Subject: Tow tractor for greenhouse harvest trains

Hello,

We are a start-up that runs harvest transport for greenhouse growers. We need a battery-electric, stand-on tow tractor that pulls trains of trolleys between the rows and the packing hall. Either a driver rides on it, or it follows the induction wire in the floor with nobody aboard. Five should be with growers next season, and then we expect 60 a year. The first users will ask for changes, so please keep changes affordable.

It tows 4,000 kg of trolleys on level concrete. They roll at about 2% of their weight. With a 100 kg driver it should reach 1.3 m/s. A shift holds two hours of full-load towing, and it recharges overnight from a 230 V, 10 A socket. The system voltage is 24 V, like our other vehicles. The drawbar eye is 25 mm thick, takes a 20 mm pin and sits 135 mm above the floor.

The paths and doors allow 720 mm of width, 1,850 mm of length and 1,700 mm of height. Without its train the tractor must turn round within 3 m. Our tail lift leaves 550 kg for it. Drivers step on and off all day, so the step may be 200 mm at most, and they need support behind them when it pulls away.

Floors are often wet, and the air is humid and reaches 40 °C. When it runs alone, a person it touches must not be pressed by anything rigid: the full train has to stop first, on a wet floor. We will have it assessed to ISO 3691-4.

Our aim is a build cost of €12,000 at 60 a year. How and where it is made is up to you.

Kind regards

The designer's answer:

**What the train and the paths ask**

1. **Pull.** Train, tractor and driver weigh 4,000 + 500 + 100 = 4,600 kg. At 2% that is 903 N, or 113 N m on a wheel of 125 mm radius. Pulling away at 0.22 m/s² adds about 1,010 N, so the peak is near 1,920 N.

2. **Grip.** The driven wheel needs weight on it. With an estimated 300 kg there, steady towing asks a friction of 903 / 2,943 = 0.31, and the peak 0.65, or about 0.7 once the drawbar's pull has lightened the nose.

**One wheel that pulls and steers**

3. **Three wheels, with the front one driven and steered through ±90°.** A front axle with 45° of lock turns about a point 1,010 mm beside the rear axle. The bumper then sweeps a radius of √(1,075² + 1,010²) + 246 = 1,721 mm, or 3.4 m across, which is over the limit. At 90° the tractor turns about the middle of its rear axle and sweeps 2 × 1,321 = 2,642 mm. Two driven rear wheels would turn as tightly and need no steering drive, but they double the traction motor, gearbox, brake and inverter, which we expect to cost more.

4. **Battery between driver and drive wheel.** Its tray is 675 mm tall, so it cannot go under a 200 mm step. At x = 647 its 218 kg puts 218 × 647 / 1,010 = 140 kg on the front wheel.

5. **Lead-acid cells.** Twelve give 24 V and 280 Ah. A lithium pack of a third of the weight would take 93 kg off the drive wheel, and the peak pull would then ask a friction of 0.95. It also costs more. Cells with half as much capacity again would add about 96 kg and break the 550 kg limit.

**A drive unit that turns inside 418 mm**

6. **Motor upright on the steering axis.** Laid along the axle, the 230 mm motor and 48 mm brake would follow a gear case that already reaches 140 mm, and the side walls stand 209 mm from the axis. Upright, the motor turns on the spot.

7. **Reduction.** Spur gears of 18 and 92 teeth and bevels of 12 and 60 give 25.6:1. The motor's 4.8 N m becomes 4.8 × 25.6 × 0.94 = 115 N m against the 113 needed. Its 10 N m peak gives 240 N m, or 1,920 N. At 3,000 rpm the tractor makes 1.5 m/s.

8. **Slewing ring of 160 mm bore.** The motor measures 158 mm over its lugs, so it lifts out through the ring while the gear case stays in place.

9. **Steering.** Turning the 80 mm tyre on the spot takes about 0.8 × 2,943 × 0.08 / √8 = 67 N m. The gear motor gives 40 × 5.5 × 0.95 = 209 N m through a 20:110 pair, and its controller holds it to 150, or 300 at the peak. The handlebar is linked only electrically, so 60° of hand movement can command 90° at the wheel.

10. **Deck screwed on, not welded.** The 15 mm deck is milled loose and bolted to two welded bearers, so welding cannot pull the ring's seat or the gear centres.

**Stopping before anything rigid arrives**

11. **A soft band and a crawl.** A safety scanner would allow more speed, but is among the dearest parts we could buy. Instead a polycarbonate band stands ahead of the nose on two hinged leaves. A blow swings the leaves off two safety switches. The free stroke straight ahead is 110 mm in the middle (83 mm for a leg that meets the hood's knob), about 78 mm at the nose's corners and only 73 mm at the front corners of the side walls.

12. **The corner sets the speed.** The tractor may run alone at 0.12 m/s at most, with a safety relay that trips at 0.14. The model still has 0.15 and 0.17, and both must be lowered before release. From 0.14 m/s it needs 11 mm to open a switch, 14 mm in the 0.1 s until the brake grips, and 0.14² / (2 × 0.34) = 29 mm to stop: 54 mm in all. Slowing 4,500 kg at 0.34 m/s² takes 1,530 N. Rolling drag gives 880 N, and the wheel 650 N, at a friction of 0.22. The spring-applied brake can give 9 × 25.6 / 0.125 = 1,840 N. At 0.15 m/s, with the trip at 0.17, it would need 11 + 17 + 43 = 71 mm, and the 2 mm left at the side walls' front corners would be too little for a wet floor. The slower crawl leaves 19 there on a straight run.

**Driver and drawbar**

13. **Platform.** The tread lies at 168 mm. A foot button tells the controls that somebody is aboard.

14. **Backrest.** A 38 × 2.5 mm tube hoop carries the pad. A 300 N push gives about 70 MPa at the posts' screw holes (150 N × 837 mm on each side), against 235.

15. **Hitch.** A 20 mm pin crosses a 30 mm jaw centred at 135 mm. The peak pull bends it to 1,920 × 40 / 4 / 785 = 24 MPa.

**Damp, heat and leads**

16. **Electrics in the tower.** Inverter, controllers and relay sit on one aluminium plate, which passes their heat to the tower's steel. A gasketed cover keeps out spray. Motor leads run in a drained duct under the battery, so it lifts straight out. They arch above the drive unit with slack for full lock.

17. **Charging with the hood off.** The hood has no vents and flooded cells gas, so a magnet switch enables the charger only when the hood is off.

18. **Rear hubs.** Aluminium outgrows a 52 mm bearing by about 0.012 mm over 20 K, so the seats are bored 0.028 mm under size.

**Making 60 a year, with changes to come**

- Body: laser-cut, folded S235, welded in a jig and powder-coated. A change is a new cutting file.
- Gear case: sand-cast iron, then bored.
- Shafts, hubs and pins: turned. Gears: hobbed.
- Hood: vacuum-formed ABS, on one cheap tool.
- Handlebar shell and grips: nylon powder printing, with no tool.
- Back pad: moulded foam, glued to a plywood board.
- Bought: motors, brake, slewing ring, bevel set, bearings, tyres, battery, charger, inverter, safety relay, switches and panel devices.

**Order of assembly**

1. Weld and coat the body, then bolt in the deck.
2. Fit the rear wheels, hitch, tread plate, foot button and the bumper's leaves.
3. Build the gear case on the bench and choose its shims by trial.
4. Raise the drive unit into the deck, then lower the motor, with its brake on top, through the ring. Fill the oil, and fit the steering motor, its encoder and the bumper band.
5. Fit the tower's electrics, the handlebar and the backrest.
6. Lower the battery in along its runners, connect it and hang the hood.

For service, the drive wheel comes off sideways on six bolts with the nose jacked up. A hand lever on the brake frees a dead tractor. The gear oil's level plug is reached through the nose at full right lock.

**Check against the brief**

- Tow 4,000 kg: not shown yet. The motor has only 2% in hand, on estimated gear losses; its pull and its heat over two hours at 40 °C must be measured, and a stronger one fitted if it falls short. Grip on wet concrete to be tested; where the floor can't give the peak's 0.7, the controls must pull away more gently.
- 1.3 m/s with driver: met when steered by hand, 1.5; on the wire the controls hold it to 1.
- Two hours' towing: to be tested; 2 h × 1.8 kW is 3.6 of 6.7 kWh.
- Overnight charge: to be tested; about 150 Ah at 25 A takes 6 h plus the finishing charge. The charger draws about 4 A of the 10.
- 24 V: met, twelve cells of 2 V.
- Drawbar eye: met, 25 mm in a 30 mm jaw, with a 20 mm pin, at 135 mm.
- Width, length, height: met, 648, 1,677 and 1,535 mm against 720, 1,850 and 1,700.
- Turning within 3 m: met, 2.64 m.
- 550 kg: open, as 500 is only an estimate; the first tractor must be weighed.
- Step: met, 168 mm of 200.
- Support behind the driver: the tube bears a single 300 N push; the welds at the posts' feet, and fatigue, have yet to be calculated.
- Wire following, and damp at 40 °C: to be tested. How warm the motor gets under its closed hood, and the electrics in their tower, is still to be worked out.
- Stop before rigid contact: missed beside the band, where the platform's skirts, fenders and rear wheels stand up to 78 mm further out and sense nothing. A square push on a bumper leaf itself is not sensed either. It is missed in bends too, where the side walls' front corners move aslant towards the band: its inner radius of 243 mm leaves them as little as 243 − √(40² + 215²) = 24 mm, against the 54 needed. Before release, soft switching bumpers, deep enough for the train to stop, must cover both sides, leaves and front corners included, out to the wheels' full width and trip the same relay; where drivers step on, they must stay below the tread. Their depth, mounts and switches are still to be worked out, and the model doesn't have them yet. Straight ahead, to be tested at the lowered speeds, with 19 mm in hand at the side walls' front corners. Trolleys that roll more easily ask more of the tyre.
- ISO 3691-4: to be assessed.
- €12,000: not costed; the parts list must be priced before release. Lead-acid cells, one traction drive, no scanner and low-cost tooling serve it.
- Five next season: open until the missing bumpers are designed and tried.

Trade-offs that we still need your answer on: 0.12 m/s is slow, about 14 minutes for 100 m. The gear case hangs 33 mm above the floor, while the frame clears 75. Somebody must take the hood off to charge.

design.py (build123d, millimetres) builds the pieces and their assembly, and ends with product, the parts list, where each made piece names the folder of its shop programs. Its other words: bodies: what moves as one, the first standing still; joins: how the copies of a body hold; joints: a tree, each at 0 in the pose drawn; stops: copies that meet at the end of a range; couples: gears, screws, belts and cables; rolls: how it runs on the floor; springs: their two ends; cables: drawn only; order: each copy with the way it comes from, and how far; show: about six seconds of the product at work; along: threaded on before the wire is fixed; carries: the load of its use; yearly: how many are made in a year; spec: the ratings, loads, sizes and flows of such a product; drives: what moves each axis; tools: tool points with their payload. Part 1 of 5:

FILE: design.py
"""Stand-on greenhouse tow tractor with wire guidance: 24 V, one steered drive wheel, tows 4,000 kg.

x runs forward from the rear axle, y to the driver's left, z up from the floor.
"""
import functools
import math

from build123d import *


# ---- Stock and standards
PLATE, SHEET, THIN = 6, 3, 2  # steel thicknesses
PITCH = {3: 0.5, 4: 0.7, 5: 0.8, 6: 1.0, 8: 1.25, 10: 1.5, 12: 1.75, 20: 2.5}
CLEAR = {3: 3.4, 4: 4.5, 5: 5.5, 6: 6.6, 8: 9, 10: 11, 12: 13.5}
KEYS = {4: (4, 2.5, 1.8), 6: (6, 3.5, 2.8), 10: (8, 5, 3.3), 12: (8, 5, 3.3)}  # DIN 6885: width: height, depth in shaft, in hub
GRIP, LEAD_IN = 0.014, 1  # interference of bearing seats, and their chamfer
EDGE_BREAK = 0.3  # on the cut edges of large sheet pieces that a hand meets; with edge=0 their functions give the piece as cut
PANEL_HOLE, PANEL_NOTCH = 22.3, (3.2, 24.1)  # IEC 60947-5-1 control holes, and their notch against turning

# ---- Body
HALF = 215  # over the side walls
INNER = HALF - PLATE
BELLY = 75
TOWER_REAR, TOWER_FRONT, TOWER_TOP = 345, 471, 1075
KNEE_X, KNEE_Z, PANEL_Z = 387, 545, 907  # the tower's back slopes from the knee up to the control panel
BACK_LEAN = math.degrees(math.atan2(KNEE_X - TOWER_REAR, PANEL_Z - KNEE_Z))
TOWER_T, BRACKET_T, LEAF_T, HEAD_T = 5, 5, 4, 8  # plates that take threads, and the handlebar's
WALL_REAR, WALL_FRONT = 305, 1115
NOSE_X, NOSE_TOP = 1208, 369
NOSE_HALF = HALF - (NOSE_X - WALL_FRONT)
SLOT_Z, SLOT_H, SLOT_HALF = 202, 30, 196
WINDOW_Z, WINDOW = 276, (114, 68)
BLANK, BLANK_PITCH = (140, 166, 400), 40  # wide, high and top; it hangs behind the window on two screws that the hood hides
BULKHEAD_X = 796
OPENING_HALF, OPENING_Z = 175, (215, 875)
COVER_HALF, COVER_LAP = 200, 22
COVER_ROWS = (250, 480, 620, 850)
COVER_SCREW_Y = 188
CONTROL_Z, CONTROL_LAP, CONTROL_ROWS = (930, 1050), 18, (935, 1045)  # the opening behind the control panel
GASKET_T, GASKET_GAP = 3, 2  # foam under the cover and the panel, free and squeezed
GROMMET_Z, GROMMET_Y, GROMMET_D = 890, 115, 40
DUCT_H, DUCT_HALF, DUCT_FLANGE, DUCT_Y = 25, 108, 30, 78  # the loom runs under the battery, so that this lifts straight out
DUCT_SCREWS = [(x, s * (DUCT_HALF + 18)) for x in (430, 760) for s in (1, -1)]
DECK_WAY, FLOOR_WAY = (824, 36), (428, 50)  # x and diameter
LEDGE_L, NOTCH, HOOK_W, HOOK_LAP, HOOK_ROOT = 24, 10, 60, 8, 1.5
HOOK_UNDER, HOOK_T = PLATE + 0.8, 6
HOOD_SWITCH_Z, HOOK_MAGNET = 971, 14  # the charger runs only while the hood is off
RADIO_AT = (100, 950)  # the aerial stands outside the steel, under the plastic hood
BEARER = (30, 15)
BEARER_Y = INNER - BEARER[0] / 2
DECK_BOLTS = [(x, s * BEARER_Y) for s in (1, -1) for x in (818, 950, 1085)]
BEEPER_Z = 1028

# ---- Hood
HOOD_REAR, HOOD_FRONT, HOOD_LOW = 473, 1219, 372
HOOD_TOP, HOOD_CROWN, HOOD_BROW = 1001, (825, 925), 640
HOOD_HALF, HOOD_NOSE_HALF = 217, 122
HOOD_EDGE_R, HOOD_CORNER_R, HOOD_CROWN_R = 88, 100, 350
HOOD_WALL = 3
HOOD_PULL, HOOD_DRAFT = 40, 2.6  # the hood leaves its tool, and the tractor, this far from upright
SWEEP_TOP, SWEEP_LOW, SWEEP_R = 880, (760, 466), 430  # the curve where hood and side wall meet
HOOD_GAP = 3
HOOD_SLOPE = math.degrees(math.atan2(HOOD_TOP - HOOD_CROWN[1], HOOD_CROWN[0] - HOOD_REAR))
GRIP_AT, GRIP_TURN, GRIP_HOLE = (839, 717), 38, (90, 38)
KNOB_Z, KNOB_HOLE = 384, 8
HOOD_PADS, TONGUE_R = [(535, 675), (775, 476)], 26  # the hood's sides bear on rubber pads, on tongues of the side walls

# ---- Platform
FLOOR_TOP = 165
RIM_X, RIM_HALF, RIM_CROWN, RIM_CORNER = -138, 228, 324, 279
WHEEL_D, WHEEL_W, WHEEL_Y = 250, 80, 280
AXLE_Z = WHEEL_D / 2
FENDER_R, FENDER_Y, FENDER_ARC = 137, 318, 195
ARCH_X = 133  # where the fender meets the floor
SKIRT_FROM, SKIRT_TO = (ARCH_X + 4, 311), (WALL_REAR - 2, 212)
TREAD_T, TREAD_PITCH, TREAD_GROOVES, TREAD_REACH = 3, 24, 35, 425
TREAD_VEE, TREAD_DEPTH = 120, 0.8  # the grooves' flanks slope, and leave no square edge
TREAD_TOP = FLOOR_TOP + TREAD_T
TREAD_SCREWS = [(x, s * y) for x, y in ((-95, 195), (243, 80), (360, 185)) for s in (1, -1)]
BUTTON_AT, BUTTON_D, BUTTON_TRAVEL, BUTTON_PCD = (178, -112), 86, 12, 38
GUIDE_PCD, SPRING_D, SPRING_WIRE, SPRING_FITTED, SPRING_FREE = 52, 30, 2, 32, 45
GUIDE_D, GUIDE_CUP, GUIDE_END, WIPER, DRAIN_D = 38, -18, -66, (16, 22, 3), 5
PEDAL_SCREWS = [(98, BUTTON_AT[1] + dy) for dy in (0, 26)]
PEDAL_SWITCH_X, PEDAL_SWITCH_Z = 131, 85  # the released button's washer stands 5 above the switch
HITCH_BOLTS = [(y, z) for y in (-38, 38) for z in (95, 197)]
HITCH_X, HITCH_PIN_D, HITCH_LUG_Z, HITCH_T = -200, 20, (110, 150, 240), 10  # the jaw, and the guide that keeps its pin
HITCH_HEAD, HITCH_OPEN, HITCH_LIFT = HITCH_LUG_Z[2] + HITCH_T, 46, 49
HITCH_COLLAR, HITCH_SPRING = (36, 12), (25.5, 1.5, 67, 79)  # the collar's diameter and height; the spring's diameter, wire, fitted and free length
SPRING_SEAT = HITCH_LUG_Z[2] - HITCH_SPRING[2]
KEEPER_Z, KEEPER = SPRING_SEAT - HITCH_COLLAR[1] / 2, (8, 100)  # the cross pin by which two fingers lift the hitch pin
HITCH_REST = (30, 24, 2.5)  # wide, high, and the depth of the notch in which the turned cross pin holds the jaw open
AXLE_TUBE, AXLE_END, AXLE_BOLT_Y, AXLE_THREAD = (40, 5), RIM_HALF + 6, 185, 293.8
WHEEL_SEATS, RIM_D, RIM_BEAD, CAP_GROOVE = (243, 276), 120, 126, 86.5

# ---- Backrest
POST_X, POST_Y, POST_TOP = RIM_X + PLATE / 2, 141, 438
TUBE_D, TUBE_WALL = 38, 2.5
COLLAR_H, HOOP_FOOT, HOOP_LEG, HOOP_LEAN = 4, 76, 855, 6.3
SPIGOT_SCREWS = (-45, 39)  # from the post's top
BACK_UP = 708  # the pad's middle, along the leg
BRACKET_H, BRACKET_WEB, BRACKET_BOLT = 208, -24, 48
SLEEVE = (6.4, 10, 35)  # the bracket's bolts clamp through these, and leave the tube round
BRACKET_HALF = POST_Y + SLEEVE[2] - math.sqrt((TUBE_D / 2 - TUBE_WALL) ** 2 - (SLEEVE[1] / 2) ** 2)
PAD_H, PAD_TOP, PAD_LOW, PAD_FLAT, PAD_R = 280, 168, 205, 70, 300
PAD_STAND, BOARD_T, FOAM_T, PAD_RIM = 26, 9, 18, 8
BOARD_H, BOARD_WING = PAD_H - 4 * PAD_RIM, math.degrees((PAD_TOP - 2 * PAD_RIM - PAD_FLAT) / PAD_R)
PAD_SCREWS = [(x, y) for x in (-45, 45) for y in (-70, 60)]
HOLDER_HALF, HOLDER_T = 150, 1.5
HOLDER_SIDE = [(96, 0), (64, -110), (-24, -68), (-24, 0)]  # up, forward

# ---- Bumper
BAND_R, BAND_X, BAND_END, BAND_Z, BAND_H, BAND_T = 246, 1075, 913, 129, 86, 3
HINGE_X, HINGE_Y, HINGE_PIN, BUMPER_SWING = 935, 225, 8, 10
LEAF_H, LEAF_LENGTH, LEAF_HEEL = 74, 120, 20
BAND_SCREWS = [(952, 17), (952, -17), (1000, -17), (1040, 17), (1040, -17)]
REST_X, SENSE_X = 975, 1015

# ---- Drive unit, about the steering axis
STEER_X, STEER_RANGE = 1010, 90
SPUR_M, MOTOR_TEETH, SPUR_TEETH = 1.5, 18, 92
LAY_Y = SPUR_M * (MOTOR_TEETH + SPUR_TEETH) / 2
BEVEL_M, BEVEL_TEETH, CROWN_TEETH, BEVEL_FACE = 2.5, 12, 60, 22
STEER_M, RING_TEETH, PINION_TEETH, PICKUP_TEETH = 3, 110, 20, 17
PINION_ANGLE = 41 * 360 / RING_TEETH  # the encoder to the left, the motor to the right
CASE_TOP, PAN_LOW, PAN_FLOOR, PAN_R = 300, 264, 274, 84
DRUM_R, DRUM_FACE, DRUM_BORE, DRUM_FLOOR, BOSS_END = 92, 140, 160, 62, 10
CUP_Y, LAY_SEAT, LAY_CLIP, PINION_BORE = 23, 210, 268, 44
SEAL_Y, SEAL, SEAL_LIP, SEAL_SLEEVE = 13, (50, 68, 8), 60, 22  # DIN 3760; it goes in from the oil side against a lip, and runs on a ground sleeve
STOCK, PAN_ROOM = 3, (73, 22, 60)  # radii round spur gear and motor pinion, and the reach of the two quiet bays beside the pinion
PORT_Y, PORT_FACE, PORT_Z = 164, 16, 289  # one bath of 1.2 L for both stages; filled to the level plug, the spur gears dip 5 mm in it, under 0.18 L of air
OIL_WAY, OIL_WAY_X, OIL_WAY_END = 9, 44, 184  # down both webs: the oil reaches the drum, and its air leaves, beside the pinion's bearings
VENT_R, VENT_ANGLE, VENT_PIPE, VENT_THREAD = 75, 172.5, (5, 8, 85), 12  # on the lid over one bay, between two of the motor's fins; the pipe's bore, outside and length
CASE_SCREWS = [(s * x, y) for x, y in ((87, -23), (87, 75), (72, 124)) for s in (1, -1)]
CASE_DOWELS = [(s * 88, 26) for s in (1, -1)]
COVER_PCD, COVER_SCREWS, PLUG_R = 172, 8, 62
TAPER, LAY_TAPER = (40, 80, 19.75, 18, 16), (25, 52, 16.25, 15, 13)  # 30208 and 30205: bore, outside, width, cone, cup
CROWN_HUB = (-8, 40)  # from the cones' apex
TABLE_T, TABLE_FACE, TABLE_SEAT, TABLE_HOLE = 25, 20, 212, 40
CASE_SINK, SIGNAL_HOLE = 14, 7
SHIM = 0.5  # under the lower pinion cup it sets the pinion's depth, behind the case's cup the backlash, and over the upper cup and under the cover the two preloads
COVER_Y = DRUM_FACE + SHIM
LAY_CONES = (LAY_SEAT + LAY_TAPER[2] - LAY_TAPER[3], LAY_CLIP - SHIM - LAY_TAPER[2] + LAY_TAPER[3])  # the two ends of the pinion's cones and their spacer
RING_Z, RING = CASE_TOP + 22, (160, 295, 35)
RING_PCD, RING_BOLTS, RING_SINK = (184, 270), 12, 10.8
DECK_TOP, DECK_T, DECK_HOLE = 370, 15, 244
MOTOR_Z, MOTOR_D, MOTOR_L, MOTOR_SPIGOT, MOTOR_PCD, MOTOR_LUG = CASE_TOP + TABLE_T, 140, 230, 95, 146, 22  # screwed from above, and lifted out through the slewing ring
BRAKE_Z, BRAKE_D, BRAKE_L, BRAKE_PCD = MOTOR_Z + MOTOR_L, 128, 48.4, 112
YOKE_Z, YOKE_R, YOKE, YOKE_REACH, YOKE_ANGLE, YOKE_SWING = 35, 80, (4, 16), 140, 30, 10  # the brake's hand release; a driver passes inside it to the motor's screws
PHASE_R, PHASES, SIGNAL_WAY = 73, (165, 180, 195), (0, -75)
READER_SCREWS, READER_SINK, READER_PLATE = [(37.87, y) for y in (-14, 14)], 3.2, 4
SPUR_Z, SPUR_FACE, MOTOR_FACE = 279, 17, 20
PINION_Z, PINION_H, PICKUP_FACE, PICKUP_TOP, PICKUP_KEY = 301, 44, (4, 16), 40, 31
SERVO_PITCH, SERVO_PILOT, PICKUP_PITCH, PICKUP_PILOT = 70, 70, 62, 60
STOP_ANGLE, STOP_D = 105, 17
HUB_Y, HUB_D, HUB_HALF, HUB_BOSS = (-52, CUP_Y + TAPER[2] - TAPER[3] - SEAL_SLEEVE), 170, 36, 70
HUB_BORE, HUB_GRIP, KEY_LENGTH, HUB_SCREWS, CLAW_PCD = 38, 0.03, 40, [(0, -9), (0, 9)], 146
FLANGE_D, FLANGE_Y, WHEEL_PCD, WHEEL_BOLTS = 144, -16, 120, 6  # the wheel is bolted to the hub's flange, whose threads also take a puller
SHAFT_SEAT, CUP_SEAT, SHAFT_END = TAPER[0] + GRIP, TAPER[1] - 2 * GRIP, LAY_Y + CROWN_HUB[1] + TAPER[3] + 3
ANTENNA_X, ANTENNA = 158, (44, 124, 28)
ANTENNA_Z = BELLY + ANTENNA[2]  # nothing of it hangs under the steel skirt
GUARD_X, GUARD_W, GUARD_LOW = 143, 100, 110  # the antenna's bracket in front of the tyre, and the mud guard behind it
ANTENNA_BOLTS = [(116, y) for y in (-18, 18)]
GUARD_BOLTS = [(-x, y) for x, y in ANTENNA_BOLTS]
ANTENNA_SCREWS = [(x, y) for x in (1, 15) for y in (-54, 54)]
COIL_BOARD, COIL_SCREWS, COIL_PLUG = (34, 96), [(0, -14), (0, 14)], (6, 0)

# ---- Battery
CELL, CELL_ROWS, TRAY_WALL, TRAY_H = (47, 198, 663), 6, 3, 675  # IEC 60254-2 series L, 2 PzS 280
TRAY = (CELL_ROWS * CELL[0] + 8, 2 * CELL[1] + 8)
BATTERY_X, BATTERY_Z = 647, BELLY + DUCT_H + PLATE
BATTERY_BOLTS = [(820, y) for y in (-35, 35)]
RUNNER_X, RUNNER_Y, RUNNER_TOP = BATTERY_X - TRAY[0] / 2 - 3, 180, 960  # two runners keep the hoisted tray off the socket and the ledge
PLUG_Y = -40

# ---- Handlebar
COLUMN_X, BAR_RANGE = 398, 60
HOUSING_H, HOUSING_PCD, CAP_PCD = 89, 74, 55
STOP_PIN_Z, DRAG_Z, COLUMN_BOLT_Z = -36, (-49, -59), 22  # under and over the tower's top
STOP_PIN_D, STOP_WINDOW, WINDOW_FLOOR = 10, 10.4, 9
STOP_PIN_SEAT, STOP_PIN_THREAD = -2, 8  # an ISO 7379 shoulder screw, in a socket whose floor lies just past the column's axis
DRAG_DRUM, DRAG_GROOVE = (-26, -66), (34.2, 5.2)  # two O-rings 33 x 4, squeezed 15%, drag with about 1.7 N m
LEAD_AT, LEAD_HOLE, GLAND_Z = (360, 38), 12, 3  # the head's lead enters the tower behind the column, where the head plate stands high
SOCKET_D, COLUMN_COLLAR, COLLAR_D = 35, 11, 31
HEAD_AT, HEAD_TILT = (410, 0, 1165), 28
HEAD_BASE, HEAD_FRONT, HEAD_REAR, HEAD_TOP, SPINE_HALF, HEAD_WALL = -38, 62, -116, 27, 43, 3
THROTTLE_AT, THROTTLE_RANGE, THUMB_W, THUMB_R = (-68, -12), 25, 17, 23
SPINE_SCREWS = [(x, y) for x in (-26, 46) for y in (-34, 34)]
LOOP_SCREWS = [(51, 62), (51, 106), (21, 162)]
THROTTLE_SCREWS = [(THROTTLE_AT[0], y) for y in (-15, 15)]
POD_AT, POD_TOP, ROCKER_HOLE = (-2, 82), -6, (24, 44)
LAMP_AT, LAMP_HOLE = (-70, -16), 6

# ---- Electrics, as the driver faces them: across to the right, and up
BOARD_PLATE = (330, 620, 545)  # wide, high, middle
BOARD_PLATE_SCREWS = [(a, b) for a in (-153, 153) for b in (247, 515, 678)]
GEAR = {  # place, pitch of the M5 screws
    "inverter": ((-65, 770), (160, 120)),
    "contactor": ((125, 775), (0, 84)),
    "fuse": ((62, 775), (0, 94)),
    "branch fuses": ((85, 682), (88, 0)),
    "servo amplifier": ((-85, 600), (114, 94)),
    "rail": ((85, 450), (126, 0)),
    "charger": ((0, 305), (234, 90)),
}
EARTH_AT, BOND_AT, GEAR_FOOT = (-140, 385), [(-60, 243), (-100, 224)], 5  # the mains' earth; the bond from plate to body; each lug lies on a toothed washer, on bare metal
GUIDANCE_PLUGS = {"bus": (-50, 14), "switches": (-50, -16), "head": (-18, 36), "angle": (22, 36), "antenna": (50, 10)}
GUIDANCE_AT, GUIDANCE, GUIDANCE_PITCH, GUIDANCE_STAND, PCB_T = (85, 595), (120, 90), (110, 80), 8, 1.6
CONTROLS = {"stop": (-150, 1010), "gauge": (-85, 1010), "mode": (90, 1010), "key": (150, 1010), "release": (60, 955), "outlet": (120, 955), "inlet": (-120, 955)}
PANEL_EARTH, CLIP_AT, CLIP, CLIP_STAND, STUD_FLANGE = (-62, 945), -155, (8, 12.6, 12, 12.5, 1.8), 20, 1  # the P-clip's bore, outside, width, reach to its stud, and legs
RAIL_L, TERMINALS_AT, MODEM_AT = 150, -17, 51
RELAY_SIZE, RELAY_WAYS = (67.5, 101, 120), 9  # wide, high, and deep from its rail's foot: too deep for the bay, it lies on its side
RELAY_AT, RELAY_RAIL, RELAY_BRACKET = (-140, 450, 37), (70, 40), (25, 56)  # the foot of its rail; that rail's length and screws; the bracket's foot and height
RELAY_SCREWS = [(RELAY_AT[0] - 16, RELAY_AT[1] + s * 16) for s in (1, -1)]

UP = (Align.CENTER, Align.CENTER, Align.MIN)
DOWN = (Align.CENTER, Align.CENTER, Align.MAX)
CUT = Mode.SUBTRACT


# ======== Helpers
def sin(angle):
    return math.sin(math.radians(angle))


def cos(angle):
    return math.cos(math.radians(angle))


def tan(angle):
    return math.tan(math.radians(angle))


def polar(r, angle):
    return (r * cos(angle), r * sin(angle))


def circle_of(pcd, count, start=0):
    return [polar(pcd / 2, start + k * 360 / count) for k in range(count)]


def corners(across, up, at=(0, 0)):
    return sorted({(at[0] + a * across / 2, at[1] + b * up / 2) for a in (-1, 1) for b in (-1, 1)})


def mirrored(points):
    """An outline that is symmetric about its first axis, from one half."""
    return [*points, *[(a, -b) for a, b in reversed(points)]]


def facing(at, axis, x_dir=None):
    return Location(Plane(origin=at, x_dir=x_dir, z_dir=axis))


def back_x(z):
    """The outside of the tower's back at that height."""
    return KNEE_X - (min(max(z, KNEE_Z), PANEL_Z) - KNEE_Z) * tan(BACK_LEAN)


def back_plane(z):
    """The tower's back at that height, seen from the platform."""
    lean = BACK_LEAN * (z > KNEE_Z)
    return Plane((back_x(z), 0, z), (0, -1, 0), (-cos(lean), 0, -sin(lean)))


def back_section(stand, t, radius):
    """The section of a sheet that lies over the service opening, that far off the tower's back."""
    middle = stand + t / 2
    low, high = (back_plane(z).offset(middle).origin for z in (OPENING_Z[0] - COVER_LAP, OPENING_Z[1] + COVER_LAP))
    return folded(Plane.XZ, [(low.X, low.Z), (KNEE_X - middle, KNEE_Z - middle * tan(BACK_LEAN / 2)), (high.X, high.Z)], t, radius)


def half_section(*points):
    """The half section of a round piece, from (diameter, z) corners."""
    with BuildSketch(Plane.XZ) as section:
        Polygon(*[(d / 2, z) for d, z in points], align=None)
    return section.sketch


def folded(plane, points, t, radius):
    """The section of a folded sheet, from the corners of its middle line and its inside radius."""
    with BuildSketch(plane) as section:
        with BuildLine():
            FilletPolyline(*points, radius=radius + t / 2)
        trace(line_width=t)
    return section.sketch


def cut_edges(sheet, t):
    """Where the two faces of a sheet piece meet its outline, its cut-outs and its large holes."""
    normals = {}
    for face in sheet.faces():
        for edge in face.edges():
            normals.setdefault(edge, []).append(face.normal_at(edge @ 0.5))
    return ShapeList(edge for edge, sides in normals.items() if edge.length > (50 if edge.is_closed else t + 0.5) and abs(sides[0].dot(sides[-1])) < 0.5)


def hole(d, depth):
    """A one-sided hole, down from z = 0."""
    return Solid.make_cylinder(d / 2, depth, Plane((0, 0, -depth)))


def lead_in(d):
    """The chamfer at the mouth of a bore."""
    return Solid.make_cone(d / 2, d / 2 + LEAD_IN, LEAD_IN, Plane((0, 0, -LEAD_IN)))


def drilled(d, depth):
    """A blind hole with the drill's point."""
    with BuildPart() as cutter:
        revolve(half_section((0, 0), (d, 0), (d, -depth), (0, -depth - d / 2 / tan(70))), Axis.Z)
    return cutter.part


def tapped(d, depth):
    """A blind thread, drilled three pitches deeper."""
    return drilled(round(d - PITCH[d], 1), depth + 3 * PITCH[d]) + hole(d, depth)


def hub_keyway(bore, width):
    with BuildSketch() as way:
        Rectangle(bore / 2 + KEYS[width][2], width, align=(Align.MIN, Align.CENTER))
    return way.sketch


def shaft_keyway(d, width, length, z):
    with BuildPart() as way:
        with BuildSketch(Plane.YZ.offset(d / 2 - KEYS[width][1])):
            with Locations((0, z)):
                SlotOverall(length, width, rotation=90)
        extrude(amount=width)
    return way.part


def flank(module, teeth, backlash, shift=0, steps=5):
    """One side of a 20 degree involute tooth, root to tip: radius and half angle."""
    r = module * teeth / 2
    base, root, tip = r * cos(20), r - (1.25 - shift) * module, r + (1 + shift) * module
    involute = lambda q: math.degrees(math.tan(math.acos(base / q)) - math.acos(base / q))
    half = math.degrees((math.pi / 2 + 2 * shift * tan(20) - backlash / module) / teeth) + involute(r)
    low = max(base, root)
    points = [(q, half - involute(q)) for q in (low + (tip - low) * (k / steps) ** 1.5 for k in range(steps + 1))]
    return [(root, half)] * (root < base) + points


def gear_outline(module, teeth):
    """A spur gear with a tooth on +x and 0.06 modules of backlash."""
    side = flank(module, teeth, 0.06 * module)
    (root, foot), (tip, land) = side[0], side[-1]
    tooth = [Edge.make_three_point_arc(*[polar(tip, s * land) for s in (-1, 0, 1)]), Edge.make_three_point_arc(*[polar(root, a) for a in (foot, 180 / teeth, 360 / teeth - foot)])]
    for s in (-1, 1):
        points = [Vector(polar(r, s * half)) for r, half in side]
        tooth += [Edge.make_spline(points[-6:])] + [Edge.make_line(*points[:2])] * (len(points) > 6)
    return Face(Wire([edge.rotate(Axis.Z, k * 360 / teeth) for k in range(teeth) for edge in tooth]))


def bevel_teeth(teeth, mate, shift):
    """The teeth of a straight bevel gear whose apex is at the origin, one on +x."""
    cone = math.degrees(math.atan2(teeth, mate))
    reach = BEVEL_M * teeth / 2 / sin(cone)
    side = flank(BEVEL_M, teeth / cos(cone), 0.25, shift, steps=3)
    side = [(side[0][0] - 0.6, side[0][1]), *side]
    profile = mirrored([polar(r, half) for r, half in side])
    heel = [Vector(reach * sin(cone) + (r - reach * tan(cone)) * cos(cone), t, reach * cos(cone) - (r - reach * tan(cone)) * sin(cone)) for r, t in profile]
    tooth = Solid.make_loft([Wire.make_polygon([p * f for p in heel]) for f in (1 - BEVEL_FACE / reach, 1)], ruled=True)
    return [tooth.rotate(Axis.Z, k * 360 / teeth) for k in range(teeth)]


def bevel_root(teeth, mate, shift):
    """The root cone's ends, a little beyond the teeth: (diameter, z) at toe and heel."""
    cone = math.degrees(math.atan2(teeth, mate))
    reach, deep = BEVEL_M * teeth / 2 / sin(cone), (1.25 - shift) * BEVEL_M
    return [(2 * f * (reach * sin(cone) - deep * cos(cone)), f * (reach * cos(cone) + deep * sin(cone))) for f in (1 - (BEVEL_FACE + 1) / reach, 1 + 1 / reach)]


# ======== Frames of the assemblies
UNIT = Pos(STEER_X, 0, 0)
DECK_OUTLINE = mirrored([(BULKHEAD_X - STEER_X, INNER - 2), (WALL_FRONT - STEER_X - 12, INNER - 2), (NOSE_X - STEER_X - 24, NOSE_HALF)])[::-1]
WHEEL = UNIT * facing((0, 0, AXLE_Z), (0, 1, 0), (1, 0, 0))
LAY = UNIT * Pos(0, LAY_Y, 0) * Rot(0, 0, 90)
ROTOR = UNIT * Rot(0, 0, 90 + 180 / MOTOR_TEETH)
MOTOR_SCREWS = circle_of(MOTOR_PCD, 4, 52.5)  # between the fins
VENT_AT = polar(VENT_R, VENT_ANGLE)
VENT = UNIT * Pos(*VENT_AT, MOTOR_Z - VENT_THREAD)
RELEASE = UNIT * Pos(0, 0, BRAKE_Z + YOKE_Z) * Rot(0, 0, YOKE_ANGLE)
WHEEL_HOLES = circle_of(WHEEL_PCD, WHEEL_BOLTS, 30)
SERVO_AT = polar(STEER_M * (RING_TEETH + PINION_TEETH) / 2, -PINION_ANGLE)
PICKUP_AT = polar(STEER_M * (RING_TEETH + PICKUP_TEETH) / 2, PINION_ANGLE)
SERVO = UNIT * Pos(*SERVO_AT) * Rot(0, 0, 180 - PINION_ANGLE + 180 / PINION_TEETH)
PICKUP = UNIT * Pos(*PICKUP_AT) * Rot(0, 0, 180 + PINION_ANGLE + 180 / PICKUP_TEETH)
SIDES = (1, -1)
RING_SET_SCREWS = [facing((*polar(13.5, a), 14), (*polar(1, a), 0)) for a in (0, 90)]
HUBS = [facing((0, 0, AXLE_Z), (0, s, 0), (1, 0, 0)) for s in SIDES]
LEAVES = [Pos(HINGE_X, s * HINGE_Y, BAND_Z) * Rot(90 - 90 * s, 0, 0) for s in SIDES]
COLUMN = Pos(COLUMN_X, 0, TOWER_TOP - TOWER_T)
HEAD = Pos(HEAD_AT) * Rot(0, HEAD_TILT, 0)
THROTTLE = HEAD * Pos(THROTTLE_AT[0], 0, THROTTLE_AT[1])
HOOP_Z = POST_TOP + COLLAR_H
KINK_Z = HOOP_Z + HOOP_FOOT + POST_Y * tan(HOOP_LEAN / 2)
BACK = facing((POST_X - BACK_UP * sin(HOOP_LEAN), 0, KINK_Z + BACK_UP * cos(HOOP_LEAN)), (cos(HOOP_LEAN), 0, sin(HOOP_LEAN)), (0, 1, 0))
HOOP_BOLTS = [facing((s * BRACKET_HALF, t * BRACKET_BOLT, 0), (s, 0, 0)) for s in SIDES for t in SIDES]
ELECTRICS = facing((TOWER_FRONT - TOWER_T - PLATE, 0, 0), (-1, 0, 0), (0, -1, 0))
PANEL = facing((TOWER_REAR - GASKET_GAP - SHEET, 0, 0), (-1, 0, 0), (0, -1, 0))
RELAY = ELECTRICS * facing(RELAY_AT, (1, 0, 0), (0, 0, -1))
BUTTON = Pos(*BUTTON_AT, FLOOR_TOP)
BATTERY = Pos(BATTERY_X, 0, BATTERY_Z)
AERIAL = UNIT * Pos(ANTENNA_X, 0, ANTENNA_Z)
PULL = Vector(sin(HOOD_PULL), 0, cos(HOOD_PULL))
COVER_PLACES = [Location(back_plane(z)) * Pos(s * COVER_SCREW_Y, 0) for z in COVER_ROWS for s in SIDES]
CONTROL_SCREWS = [(s * COVER_SCREW_Y, z) for z in CONTROL_ROWS for s in SIDES]
LEVEL_PORT = facing((0, PORT_Y, PORT_Z), (0, 1, 0))  # at full right lock it faces the nose's window
GEAR_SCREWS = [p for at, pitch in GEAR.values() for p in corners(*pitch, at)]


def hood_side(s, inset=0):
    """The plane of the hood's left or right side."""
    normal = (Vector(0, s, 0) + PULL * tan(HOOD_DRAFT)).normalized()
    return Plane(Vector(WALL_FRONT, s * HOOD_HALF, HOOD_LOW) - normal * inset, z_dir=normal)


def grip_place(s):
    side = hood_side(s)
    at = Axis((GRIP_AT[0], 0, GRIP_AT[1]), (0, 1, 0)).intersect(side)
    along = Vector(cos(GRIP_TURN), 0, -sin(GRIP_TURN))
    return facing(Vector(at), side.z_dir, along - side.z_dir * along.dot(side.z_dir))


# ======== The welded body
def make_side_wall(edge=EDGE_BREAK):
    low = (SWEEP_LOW[0], SWEEP_LOW[1] - HOOD_GAP)
    with BuildPart() as wall:
        with BuildSketch() as outline:
            with BuildLine():
                Polyline((TOWER_FRONT, SWEEP_TOP), (TOWER_FRONT, TOWER_TOP), (TOWER_REAR, TOWER_TOP), (TOWER_REAR, PANEL_Z), (KNEE_X, KNEE_Z), (KNEE_X, FLOOR_TOP + TREAD_T),
                         (WALL_REAR, FLOOR_TOP + TREAD_T), (WALL_REAR, BELLY), (WALL_FRONT, BELLY), (WALL_FRONT, NOSE_TOP), low)
                RadiusArc(low, (TOWER_FRONT, SWEEP_TOP), SWEEP_R + HOOD_GAP)
            make_face()
            fillet(outline.vertices().filter_by(lambda v: v.X == KNEE_X and v.Y < KNEE_Z), 22)
            fillet(outline.vertices().filter_by(lambda v: v.Y in (KNEE_Z, PANEL_Z)), 400)
            fillet(outline.vertices().group_by(Axis.Y)[-1], 6)
            with Locations(*HOOD_PADS):
                Circle(TONGUE_R)
            fillet(outline.vertices().filter_by(lambda v: any(abs(math.dist((v.X, v.Y), p) - TONGUE_R) < 0.01 for p in HOOD_PADS)), PLATE / 2)  # the tongues' roots
            with Locations((SENSE_X, BAND_Z)):
                Circle(12.5 / 2, mode=CUT)  # bumper switch
            with Locations((REST_X, BAND_Z)):
                Circle(6 / 2, mode=CUT)  # M6 rest screw
        extrude(amount=PLATE)
        if edge:
            chamfer(cut_edges(wall, PLATE), edge)
    return wall.part


def service_opening():
    with BuildPart() as opening:
        with BuildSketch(back_plane(OPENING_Z[1])):
            RectangleRounded(2 * OPENING_HALF, 400, 12, align=(Align.CENTER, Align.MAX))
        with BuildSketch(back_plane(OPENING_Z[0])):
            RectangleRounded(2 * OPENING_HALF, 400, 12, align=(Align.CENTER, Align.MIN))
        extrude(amount=30, both=True)
    return opening.part


def control_outline(half, lap, radius):
    with BuildSketch() as outline:
        with Locations((0, sum(CONTROL_Z) / 2)):
            RectangleRounded(2 * half, CONTROL_Z[1] - CONTROL_Z[0] + 2 * lap, radius)
    return outline.sketch


def make_tower_back():
    line = [(back_x(z) + TOWER_T / 2, z) for z in (BATTERY_Z, KNEE_Z, PANEL_Z, TOWER_TOP - TOWER_T)]
    with BuildPart() as back:
        extrude(folded(Plane.XZ, line, TOWER_T, TOWER_T), INNER, both=True)
        add(service_opening(), mode=CUT)
        extrude(PANEL * control_outline(OPENING_HALF, 0, 12), 20, both=True, mode=CUT)
        with Locations(*COVER_PLACES, *[PANEL * Pos(*p) for p in CONTROL_SCREWS]):
            Hole(5 / 2, 3 * TOWER_T)
    return back.part


def make_tower_front(edge=EDGE_BREAK):
    x, z = TOWER_FRONT - TOWER_T / 2, TOWER_TOP - TOWER_T / 2
    with BuildPart() as front:
        extrude(folded(Plane.XZ, [(x, BATTERY_Z), (x, z), (TOWER_REAR, z)], TOWER_T, TOWER_T), INNER, both=True)
        with BuildSketch(Plane.YZ.offset(x)):
            with Locations((0, BEEPER_Z)):
                Circle(PANEL_HOLE / 2)
            with Locations((GROMMET_Y, GROMMET_Z)):
                Circle(GROMMET_D / 2)
            with Locations((0, HOOD_SWITCH_Z), RADIO_AT):
                Circle(12.5 / 2)
            with Locations(*[(-a, b) for a, b in BOARD_PLATE_SCREWS + BOND_AT[1:]], *corners(0, 28, (PLUG_Y + 35, GROMMET_Z))):
                Circle(5 / 2)
        extrude(amount=TOWER_T, both=True, mode=CUT)
        with Locations((COLUMN_X, 0, TOWER_TOP)):
            Hole(COLLAR_D / 2 + 1, TOWER_T)
            with Locations(*circle_of(HOUSING_PCD, 4, 45)):
                CounterSinkHole(CLEAR[5] / 2, 11.2 / 2, TOWER_T, 90)
        with Locations((*LEAD_AT, TOWER_TOP)):
            Hole(LEAD_HOLE / 2, TOWER_T)
        if edge:
            chamfer(cut_edges(front, TOWER_T), edge)
    return front.part


def make_service_cover(edge=EDGE_BREAK):
    with BuildPart() as cover:  # closed against spray; the drives' heat leaves through their plate and the tower's wall
        extrude(back_section(GASKET_GAP, THIN, THIN), COVER_HALF, both=True)
        fillet(cover.edges().filter_by(lambda e: abs(e.length - THIN) < 0.01), 8)
        with Locations(*COVER_PLACES):
            Hole(CLEAR[6] / 2, 2 * TOWER_T)
        if edge:
            chamfer(cut_edges(cover, THIN), edge)
    return cover.part


def make_cover_gasket():
    with BuildPart() as gasket:
        extrude(back_section(GASKET_GAP - GASKET_T, GASKET_T, 8 * GASKET_T), COVER_HALF, both=True)
        add(service_opening(), mode=CUT)
        with Locations(*COVER_PLACES):
            Hole(CLEAR[6] / 2, 2 * TOWER_T)
    return gasket.part


def make_control_panel(edge=EDGE_BREAK):
    wide, high = PANEL_NOTCH
    with BuildPart() as panel:  # fitted out and wired on the bench
        with BuildSketch():
            add(control_outline(COVER_HALF, CONTROL_LAP, 8))
            with Locations(*CONTROLS.values()):
                Circle(PANEL_HOLE / 2, mode=CUT)
                Rectangle(wide, high - PANEL_HOLE / 2, align=(Align.CENTER, Align.MIN), mode=CUT)
            with Locations(*CONTROL_SCREWS):
                Circle(CLEAR[5] / 2, mode=CUT)
        extrude(amount=-SHEET)
        if edge:
            chamfer(cut_edges(panel, SHEET), edge)
    return panel.part


def make_panel_gasket():
    with BuildPart() as gasket:
        with BuildSketch():
            add(control_outline(COVER_HALF, CONTROL_LAP, 8))
            add(control_outline(OPENING_HALF, 0, 12), mode=CUT)
            with Locations(*CONTROL_SCREWS):
                Circle(CLEAR[5] / 2, mode=CUT)
        extrude(amount=-GASKET_T)
    return gasket.part


def make_battery_runner():
    with BuildPart() as runner:
        with BuildSketch():
            Polygon((TOWER_FRONT, BATTERY_Z), (RUNNER_X, BATTERY_Z), (RUNNER_X, RUNNER_TOP - 45), (TOWER_FRONT + 2, RUNNER_TOP), (TOWER_FRONT, RUNNER_TOP), align=None)
        extrude(amount=PLATE / 2, both=True)
    return runner.part


def make_battery_floor(edge=EDGE_BREAK):
    with BuildPart() as floor:
        with BuildSketch():
            with Locations((KNEE_X, 0)):
                Rectangle(BULKHEAD_X + PLATE - KNEE_X, 2 * INNER, align=(Align.MIN, Align.CENTER))
            with Locations(*corners(160, 340, (BATTERY_X, 0))):
                Circle(10, mode=CUT)  # drains
            with Locations(*mirrored([(FLOOR_WAY[0], DUCT_Y)])):
                Circle(FLOOR_WAY[1] / 2, mode=CUT)
            with Locations(*DUCT_SCREWS):
                Circle(5 / 2, mode=CUT)
        extrude(amount=-PLATE)
        if edge:
            chamfer(cut_edges(floor, PLATE), edge)
    return floor.part


def make_cable_duct(edge=EDGE_BREAK):
    low, high = BELLY + SHEET / 2, BELLY + DUCT_H - SHEET / 2
    line = [(-DUCT_HALF - DUCT_FLANGE, high), (-DUCT_HALF, high), (-DUCT_HALF, low), (DUCT_HALF, low), (DUCT_HALF, high), (DUCT_HALF + DUCT_FLANGE, high)]
    with BuildPart() as duct:
        extrude(folded(Plane.YZ.offset(KNEE_X), line, SHEET, SHEET), BULKHEAD_X + PLATE - KNEE_X, dir=(1, 0, 0))
        with Locations(*[(*p, high) for p in DUCT_SCREWS]):
            Hole(CLEAR[6] / 2, SHEET)
        with BuildSketch(Plane.XY.offset(BELLY)):  # drains
            with Locations(((KNEE_X + BULKHEAD_X) / 2, 0)):
                with GridLocations(95, 80, 4, 2):
                    SlotOverall(50, 10)
        extrude(amount=SHEET, mode=CUT)
        if edge:
            chamfer(cut_edges(duct, SHEET), edge)
    return duct.part


def make_deck_bush():
    d = DECK_WAY[1]
    with BuildPart() as bush:  # its bead snaps under the deck
        revolve(half_section((d - 3, 2), (d + 6, 2), (d + 6, 0), (d - 0.4, 0), (d - 0.4, -DECK_T - 0.4), (d + 0.8, -DECK_T - 0.4), (d + 0.8, -DECK_T - 1), (d - 1, -DECK_T - 4), (d - 3, -DECK_T - 4),
                             (d - 5, -DECK_T - 3), (d - 5, 1)), Axis.Z)
    return bush.part


def make_bulkhead():
    with BuildPart() as bulkhead:
        with BuildSketch():
            Rectangle(2 * INNER, DECK_TOP - DECK_T - 1 - BATTERY_Z, align=(Align.CENTER, Align.MIN))
        extrude(amount=PLATE)
    return bulkhead.part


def make_deck_bearer():
    with BuildPart() as bearer:  # the machined deck is bolted on after welding, and shimmed level
        with Locations((BULKHEAD_X + PLATE, 0)):
            Box(WALL_FRONT - 12 - BULKHEAD_X - PLATE, *BEARER, align=(Align.MIN, Align.CENTER, Align.MAX))
        with Locations(*[(x, 0) for x, y in DECK_BOLTS if y > 0]):
            Hole(10 / 2)
    return bearer.part


def make_drive_deck():
    with BuildPart() as deck:
        with BuildSketch():
            Polygon(*DECK_OUTLINE, align=None)
            Circle(DECK_HOLE / 2, mode=CUT)
            for at, d in ((SERVO_AT, SERVO_PILOT), (PICKUP_AT, PICKUP_PILOT), *[((DECK_WAY[0] - STEER_X, s * DUCT_Y), DECK_WAY[1]) for s in SIDES]):
                with Locations(at):
                    Circle(d / 2, mode=CUT)
        extrude(amount=-DECK_T)
        with Locations((0, 0, -DECK_T)):
            Cylinder(RING[1] / 2 + 0.1, RING_Z + RING[2] - DECK_TOP + DECK_T, align=UP, mode=CUT)  # seat of the slewing ring
        for places, d in ((circle_of(RING_PCD[1], RING_BOLTS), CLEAR[10]), (corners(SERVO_PITCH, SERVO_PITCH, SERVO_AT), 8),
                          (corners(PICKUP_PITCH, PICKUP_PITCH, PICKUP_AT), 5), ([(x - STEER_X, y) for x, y in BATTERY_BOLTS], 10), ([(x - STEER_X, y) for x, y in DECK_BOLTS], CLEAR[10])):
            with Locations(*places):
                Hole(d / 2)
    return deck.part


def make_nose_skirt(edge=EDGE_BREAK):
    x, corner = NOSE_X - PLATE / 2, NOSE_HALF - PLATE / 2 * tan(22.5)
    end = ((x + corner + WALL_FRONT - INNER) / 2, (x + corner - WALL_FRONT + INNER) / 2)  # on the side wall's inner corner
    with BuildPart() as nose:
        extrude(folded(Plane.XY.offset(BELLY), mirrored([end, (x, corner)]), PLATE, 2 * PLATE), NOSE_TOP - BELLY, dir=(0, 0, 1))
        with BuildSketch(Plane.YZ.offset(NOSE_X)):  # the tongue that takes the hood's knob
            with Locations((0, NOSE_TOP)):
                RectangleRounded(60, 70, 10)
        extrude(amount=-PLATE)
        with BuildSketch(Plane.XY.offset(SLOT_Z)):
            tip = NOSE_X + NOSE_HALF - SLOT_HALF
            Polygon(*mirrored([(tip - 20, SLOT_HALF - 20), (tip + 100, SLOT_HALF + 100)]), align=None)
        extrude(amount=SLOT_H / 2, both=True, mode=CUT)
        with BuildSketch(Plane.YZ.offset(NOSE_X)):
            with Locations((0, WINDOW_Z)):
                RectangleRounded(*WINDOW, 4)
            with Locations((0, KNOB_Z)):
                Circle(6 / 2)
                with Locations(*corners(BLANK_PITCH, 0)):
                    Circle(CLEAR[5] / 2)
        extrude(amount=-PLATE, mode=CUT)
        if edge:
            chamfer(cut_edges(nose, PLATE), edge)
    return nose.part


def make_nose_blank():
    wide, high, top = BLANK
    with BuildPart() as blank:  # with the hood off it is drawn up in front of the deck, and opens the window on the gear oil's level plug
        with BuildSketch():
            with Locations((0, top - KNOB_Z)):
                RectangleRounded(wide, high, 8, align=(Align.CENTER, Align.MAX))
            Circle(CLEAR[8] / 2, mode=CUT)  # the end of the knob's stud
            with Locations(*corners(BLANK_PITCH, 0)):
                Circle(5 / 2, mode=CUT)
        extrude(amount=-TOWER_T)
    return blank.part


def make_hood_ledge():
    with BuildPart() as ledge:
        with BuildSketch() as outline:
            Rectangle(LEDGE_L, 200, align=(Align.MIN, Align.CENTER))
            fillet(outline.vertices().group_by(Axis.X)[-1], 6)
            floor = HOOK_W / 2 + 0.5 - HOOK_ROOT  # the notch's flanks lead the hook to the middle
            Polygon(*mirrored([(LEDGE_L - NOTCH, floor), (LEDGE_L, floor + NOTCH)])[::-1], align=None, mode=CUT)
        extrude(amount=-PLATE)
    return ledge.part


def make_platform_rib(edge=EDGE_BREAK):
    with BuildPart() as rib:  # carries the body back to the rear axle
        with BuildSketch():
            with Locations((KNEE_X, BELLY)):
                Rectangle(KNEE_X - RIM_X - PLATE, FLOOR_TOP - PLATE - BELLY, align=(Align.MAX, Align.MIN))
            with Locations((0, AXLE_Z)):
                Circle(AXLE_TUBE[0] / 2 + 0.2, mode=CUT)
        extrude(amount=PLATE)
        if edge:
            chamfer(cut_edges(rib, PLATE), edge)
    return rib.part


def make_platform_floor(edge=EDGE_BREAK):
    along = (Vector(SKIRT_TO) - Vector(SKIRT_FROM))
    with BuildPart() as floor:
        with BuildSketch():
            Polygon(*mirrored([(RIM_X + PLATE, RIM_HALF - PLATE - 12), (RIM_X + PLATE + 12, RIM_HALF - PLATE), (ARCH_X + 0.5, RIM_HALF - PLATE), (ARCH_X + 0.5, SKIRT_FROM[1] - PLATE), SKIRT_FROM, SKIRT_TO,
                               (SKIRT_TO[0] - 4, SKIRT_TO[1] - 7), (WALL_REAR + 10, SKIRT_TO[1] - 7), (WALL_REAR + 14, INNER), (KNEE_X, INNER)]), align=None)
            with Locations(BUTTON_AT):
                Circle(GUIDE_D / 2 + 0.2, mode=CUT)
                with Locations(*circle_of(GUIDE_PCD, 3)):
                    Circle(5 / 2, mode=CUT)
            with Locations(*TREAD_SCREWS):
                Circle(5 / 2, mode=CUT)
            with Locations(*PEDAL_SCREWS):
                Circle(CLEAR[5] / 2, mode=CUT)
        extrude(amount=-PLATE)
        with BuildPart(mode=Mode.PRIVATE) as skirt:
            across = Plane(SKIRT_FROM, x_dir=(-along.Y, along.X, 0), z_dir=along)
            extrude(folded(across, [(-PLATE, -PLATE / 2), (11, -PLATE / 2), (11, BELLY - FLOOR_TOP)], PLATE, 8), along.length, dir=along)
            if edge:
                chamfer(cut_edges(skirt, PLATE), edge)
            split(bisect_by=Plane(SKIRT_FROM, z_dir=across.x_dir))
        add([skirt.part, skirt.part.mirror(Plane.XZ)])
    return floor.part


def make_platform_rim(edge=EDGE_BREAK):
    x, y = RIM_X + PLATE / 2, RIM_HALF - PLATE / 2
    with BuildPart() as rim:
        extrude(folded(Plane.XY.offset(BELLY), mirrored([(FENDER_R, y), (x, y)]), PLATE, 8), RIM_CROWN - BELLY, dir=(0, 0, 1))
        with BuildSketch(Plane.YZ.offset(RIM_X - 1)):  # the arched top, and slots for the posts
            with BuildLine():
                arc = ThreePointArc((-RIM_HALF + 20, RIM_CORNER), (0, RIM_CROWN - 0.5), (RIM_HALF - 20, RIM_CORNER))
                Polyline(arc @ 1, (RIM_HALF, RIM_CORNER), (RIM_HALF, RIM_CROWN), (-RIM_HALF, RIM_CROWN), (-RIM_HALF, RIM_CORNER), arc @ 0)
            make_face()
            with Locations(*[(s * POST_Y, FLOOR_TOP) for s in SIDES]):
                Rectangle(TUBE_D + 0.4, RIM_CROWN, align=(Align.CENTER, Align.MIN))
        extrude(amount=2 * FENDER_R + 10, mode=CUT)
        with BuildSketch(Plane.XZ):  # the wings fall to the wheel arches
            with BuildLine():
                top = (0, AXLE_Z + FENDER_R - 1)
                Polyline(top, (-55, top[1]), (RIM_X + 22, RIM_CORNER), (RIM_X + 22, RIM_CROWN), (FENDER_R + 1, RIM_CROWN), (FENDER_R + 1, BELLY), (FENDER_R - 1, BELLY), (FENDER_R - 1, AXLE_Z))
                RadiusArc((FENDER_R - 1, AXLE_Z), top, 1 - FENDER_R)
            make_face()
            with Locations((0, AXLE_Z)):
                Circle(AXLE_TUBE[0] / 2 + 0.2)
        extrude(amount=RIM_HALF, both=True, mode=CUT)
        with Locations(*[facing((RIM_X, *p), (-1, 0, 0)) for p in HITCH_BOLTS]):
            Hole(CLEAR[12] / 2, PLATE)
        if edge:
            chamfer(cut_edges(rim, PLATE), edge)
    return rim.part


def make_fender():
    with BuildPart() as fender:
        with BuildSketch(Plane.XZ):
            with Locations((FENDER_R - SHEET / 2, 0)):
                Rectangle(SHEET, FENDER_Y - RIM_HALF)
        revolve(axis=Axis.Z, revolution_arc=FENDER_ARC)
    return fender.part


def make_axle_tube():
    with BuildPart() as tube:
        with BuildSketch():
            Circle(AXLE_TUBE[0] / 2)
            Circle(AXLE_TUBE[0] / 2 - AXLE_TUBE[1], mode=CUT)
        extrude(amount=AXLE_END, both=True)
        with Locations(*[facing((0, 0, s * AXLE_BOLT_Y), (1, 0, 0)) for s in SIDES]):
            Hole(8.5 / 2, AXLE_TUBE[0])
    return tube.part


def make_post():
    with BuildPart() as post:  # open below, to drain
        with BuildSketch():
            Circle(TUBE_D / 2)
            Circle(TUBE_D / 2 - TUBE_WALL, mode=CUT)
        extrude(amount=FLOOR_TOP - POST_TOP)
        with Locations(facing((-TUBE_D / 2, 0, SPIGOT_SCREWS[0]), (-1, 0, 0))):
            Hole(CLEAR[8] / 2, 8)
    return post.part


def make_bumper_lug():
    with BuildPart() as lug:
        with Locations((0, HALF + 10 - HINGE_Y, 0)):
            Box(20, 20, LEAF_H - 2 * LEAF_T - 1)
        Hole(HINGE_PIN / 2)
    return lug.part

# ======== Hood
@functools.cache
def hood_form(inset):
    """The hood's closed shape, run out past its edges; with the wall as inset, its tool."""
    start = (100, HOOD_TOP + (HOOD_REAR - 100) * tan(HOOD_SLOPE))
    with BuildPart() as form:
        with BuildSketch(Plane.XZ):
            Polygon((start[0], 0), (HOOD_FRONT, 0), (HOOD_FRONT, HOOD_BROW), HOOD_CROWN, start, align=None)
            if inset:
                offset(amount=-inset, kind=Kind.INTERSECTION)
        extrude(amount=300, both=True)
        for s in SIDES:
            split(bisect_by=hood_side(s, inset), keep=Keep.BOTTOM)
            corner = Vector(1, s, 0).normalized()
            split(bisect_by=Plane(Vector(HOOD_FRONT, s * HOOD_NOSE_HALF, 0) - corner * inset, z_dir=corner), keep=Keep.BOTTOM)
        fillet(form.edges().filter_by(Axis.Y).filter_by(lambda e: abs(e.center().X - HOOD_CROWN[0]) < 5), HOOD_CROWN_R - inset)
        fillet(form.edges().filter_by(lambda e: e.center().X > STEER_X and abs((e % 0.5).Z) > 0.95), HOOD_CORNER_R - inset)
        fillet(form.edges().filter_by(lambda e: min(v.Z for v in e.vertices()) > KNEE_Z and e.center().X > KNEE_X and (abs(e.center().Y) > 50 or e.center().X > WALL_FRONT)), HOOD_EDGE_R - inset)
    return form.part


def hood_outline():
    with BuildSketch(Plane.XZ) as outline:
        with BuildLine():
            Polyline((HOOD_REAR, SWEEP_TOP), (HOOD_REAR, HOOD_TOP + 20), (HOOD_FRONT + 20, HOOD_TOP + 20), (HOOD_FRONT + 20, HOOD_LOW), (WALL_FRONT, HOOD_LOW), SWEEP_LOW)
            RadiusArc(SWEEP_LOW, (HOOD_REAR, SWEEP_TOP), SWEEP_R)
        make_face()
    return outline.sketch


def grip_hole():
    with BuildSketch(Plane.XZ) as opening:
        with Locations(GRIP_AT):
            RectangleRounded(*GRIP_HOLE, 6, rotation=-GRIP_TURN)
    return opening.sketch


def make_hood():
    with BuildPart() as hood:
        add(hood_form(0))
        add(hood_form(HOOD_WALL), mode=CUT)
        extrude(hood_outline(), 300, both=True, mode=Mode.INTERSECT)
        with BuildSketch(Plane.YZ.offset(HOOD_FRONT)):
            with Locations((0, KNOB_Z)):
                Circle(KNOB_HOLE / 2)
        extrude(amount=-10, mode=CUT)
        extrude(grip_hole(), 300, both=True, mode=CUT)
    return hood.part


def make_hood_hook():
    root, under = LEDGE_L - NOTCH + HOOK_ROOT, -HOOK_UNDER
    with BuildPart() as hook:  # sits in the ledge's notch and reaches under it
        with BuildSketch(Plane.XZ):
            tip = LEDGE_L - NOTCH - HOOK_LAP
            Polygon((root, 0), (root, under), (tip + 5, under), (tip, under - 2), (tip, under - HOOK_T), (root + 10, under - HOOK_T), (root + 45, -3), (root + 45, 0), align=None)
        extrude(amount=HOOK_W / 2, both=True)
        with Locations(facing((HOOK_MAGNET, 0, under - HOOK_T), (0, 0, -1))):
            add(hole(6.2, 3), mode=CUT)  # the magnet of the hood switch
    return hook.part


def make_hood_boss():
    with BuildPart() as boss:
        revolve(half_section((CLEAR[6], 0), (20, 0), (20, 7), (18, 8), (CLEAR[6], 8)), Axis.Z)
    return boss.part


# ======== Platform fittings
def tread_outline():
    with BuildSketch() as outline:
        rear, side = RIM_X + PLATE + 2, RIM_HALF - PLATE - 2
        Polygon(*mirrored([(rear, side - 10), (rear + 10, side), (ARCH_X + 5, side), (ARCH_X + 5, SKIRT_FROM[1] - 12), (WALL_REAR - 6, INNER - 4), (KNEE_X - 3, INNER - 4)]), align=None)
        with Locations(*[(POST_X, s * POST_Y) for s in SIDES]):
            Circle(TUBE_D / 2 + 5, mode=CUT)
        with Locations(BUTTON_AT):
            Circle(28, mode=CUT)
    return outline.sketch


def make_tread_plate():
    with BuildPart() as tread:
        extrude(tread_outline(), -TREAD_T, dir=(0, 0, 1))
        chamfer(tread.edges().group_by(Axis.Z)[-1], EDGE_BREAK)
        with Locations(*TREAD_SCREWS, *PEDAL_SCREWS):
            CounterSinkHole(CLEAR[5] / 2, 10.2 / 2, None, 90)
        half = 2 * TREAD_DEPTH * tan(TREAD_VEE / 2)
        for turn in (45, -45):
            with BuildSketch(Plane.XZ.rotated((0, 0, turn))):
                with GridLocations(TREAD_PITCH, 0, TREAD_GROOVES, 1):
                    Polygon((0, -TREAD_DEPTH), (half, TREAD_DEPTH), (-half, TREAD_DEPTH), align=None)
            extrude(amount=TREAD_REACH, both=True, mode=CUT)
    return tread.part


def make_foot_button():
    with BuildPart() as button:
        revolve(half_section((52, 0), (BUTTON_D - 1, 0), (BUTTON_D, 0.5), (BUTTON_D, 8), (BUTTON_D - 6, 11), (0, 11), (0, 5), (52, 5)), Axis.Z)
        with Locations(*[(*p, 11) for p in circle_of(BUTTON_PCD, 3, 60)]):
            CounterSinkHole(CLEAR[4] / 2, 9 / 2, None, 90)
    return button.part


def make_plunger():
    top = TREAD_T + BUTTON_TRAVEL + 5
    with BuildPart() as plunger:
        revolve(half_section((0, top), (50.8, top), (51.8, top - 0.5), (51.8, top - 6), (15.8, top - 6), (15.8, GUIDE_END + 1), (14.6, GUIDE_END), (0, GUIDE_END)), Axis.Z)
        with Locations(*circle_of(BUTTON_PCD, 3, 60)):
            Hole(4 / 2)
        with Locations(facing((0, 0, GUIDE_END), (0, 0, -1))):
            add(tapped(6, 14), mode=CUT)
    return plunger.part


def make_plunger_guide():
    (bore, seat, deep), cup = WIPER, SPRING_D + 2
    with BuildPart() as guide:
        revolve(half_section((cup, 0), (GUIDE_D - 1, 0), (GUIDE_D, -0.5), (GUIDE_D, -PLATE), (64, -PLATE), (64, -12), (GUIDE_D, -12), (GUIDE_D, GUIDE_END + 0.5), (GUIDE_D - 1, GUIDE_END), (bore, GUIDE_END),
                             (bore, GUIDE_CUP - deep), (seat, GUIDE_CUP - deep), (seat, GUIDE_CUP), (cup, GUIDE_CUP)), Axis.Z)
        with Locations(*circle_of(GUIDE_PCD, 3)):
            Hole(CLEAR[5] / 2)
        with Locations(*[facing((*p, GUIDE_CUP + DRAIN_D / 2 + 0.2), (*p, 0)) for p in circle_of(GUIDE_D, 3, 60)]):
            add(hole(DRAIN_D, 5), mode=CUT)  # water and sand leave the spring's cup here
    return guide.part


def make_spring(d, wire, fitted):
    with BuildPart() as spring:
        Cylinder(d / 2, fitted, align=UP)
        Hole(d / 2 - wire)
    return spring.part


def make_button_spring():
    return make_spring(SPRING_D, SPRING_WIRE, SPRING_FITTED)


def make_hitch_spring():
    return make_spring(*HITCH_SPRING[:3])


def make_pedal_bracket():
    z = FLOOR_TOP - PLATE - BRACKET_T / 2
    with BuildPart() as bracket:
        line = [(PEDAL_SCREWS[0][0] - 12, z), (PEDAL_SWITCH_X, z), (PEDAL_SWITCH_X, PEDAL_SWITCH_Z - 12)]
        extrude(folded(Plane.XZ.offset(15 - BUTTON_AT[1]), line, BRACKET_T, BRACKET_T), 54, dir=(0, 1, 0))
        with Locations(*[(*p, z) for p in PEDAL_SCREWS]):
            Hole(5 / 2, BRACKET_T)
        with Locations(facing((PEDAL_SWITCH_X, BUTTON_AT[1], PEDAL_SWITCH_Z), (1, 0, 0))):
            Hole(12.5 / 2, BRACKET_T)
    return bracket.part
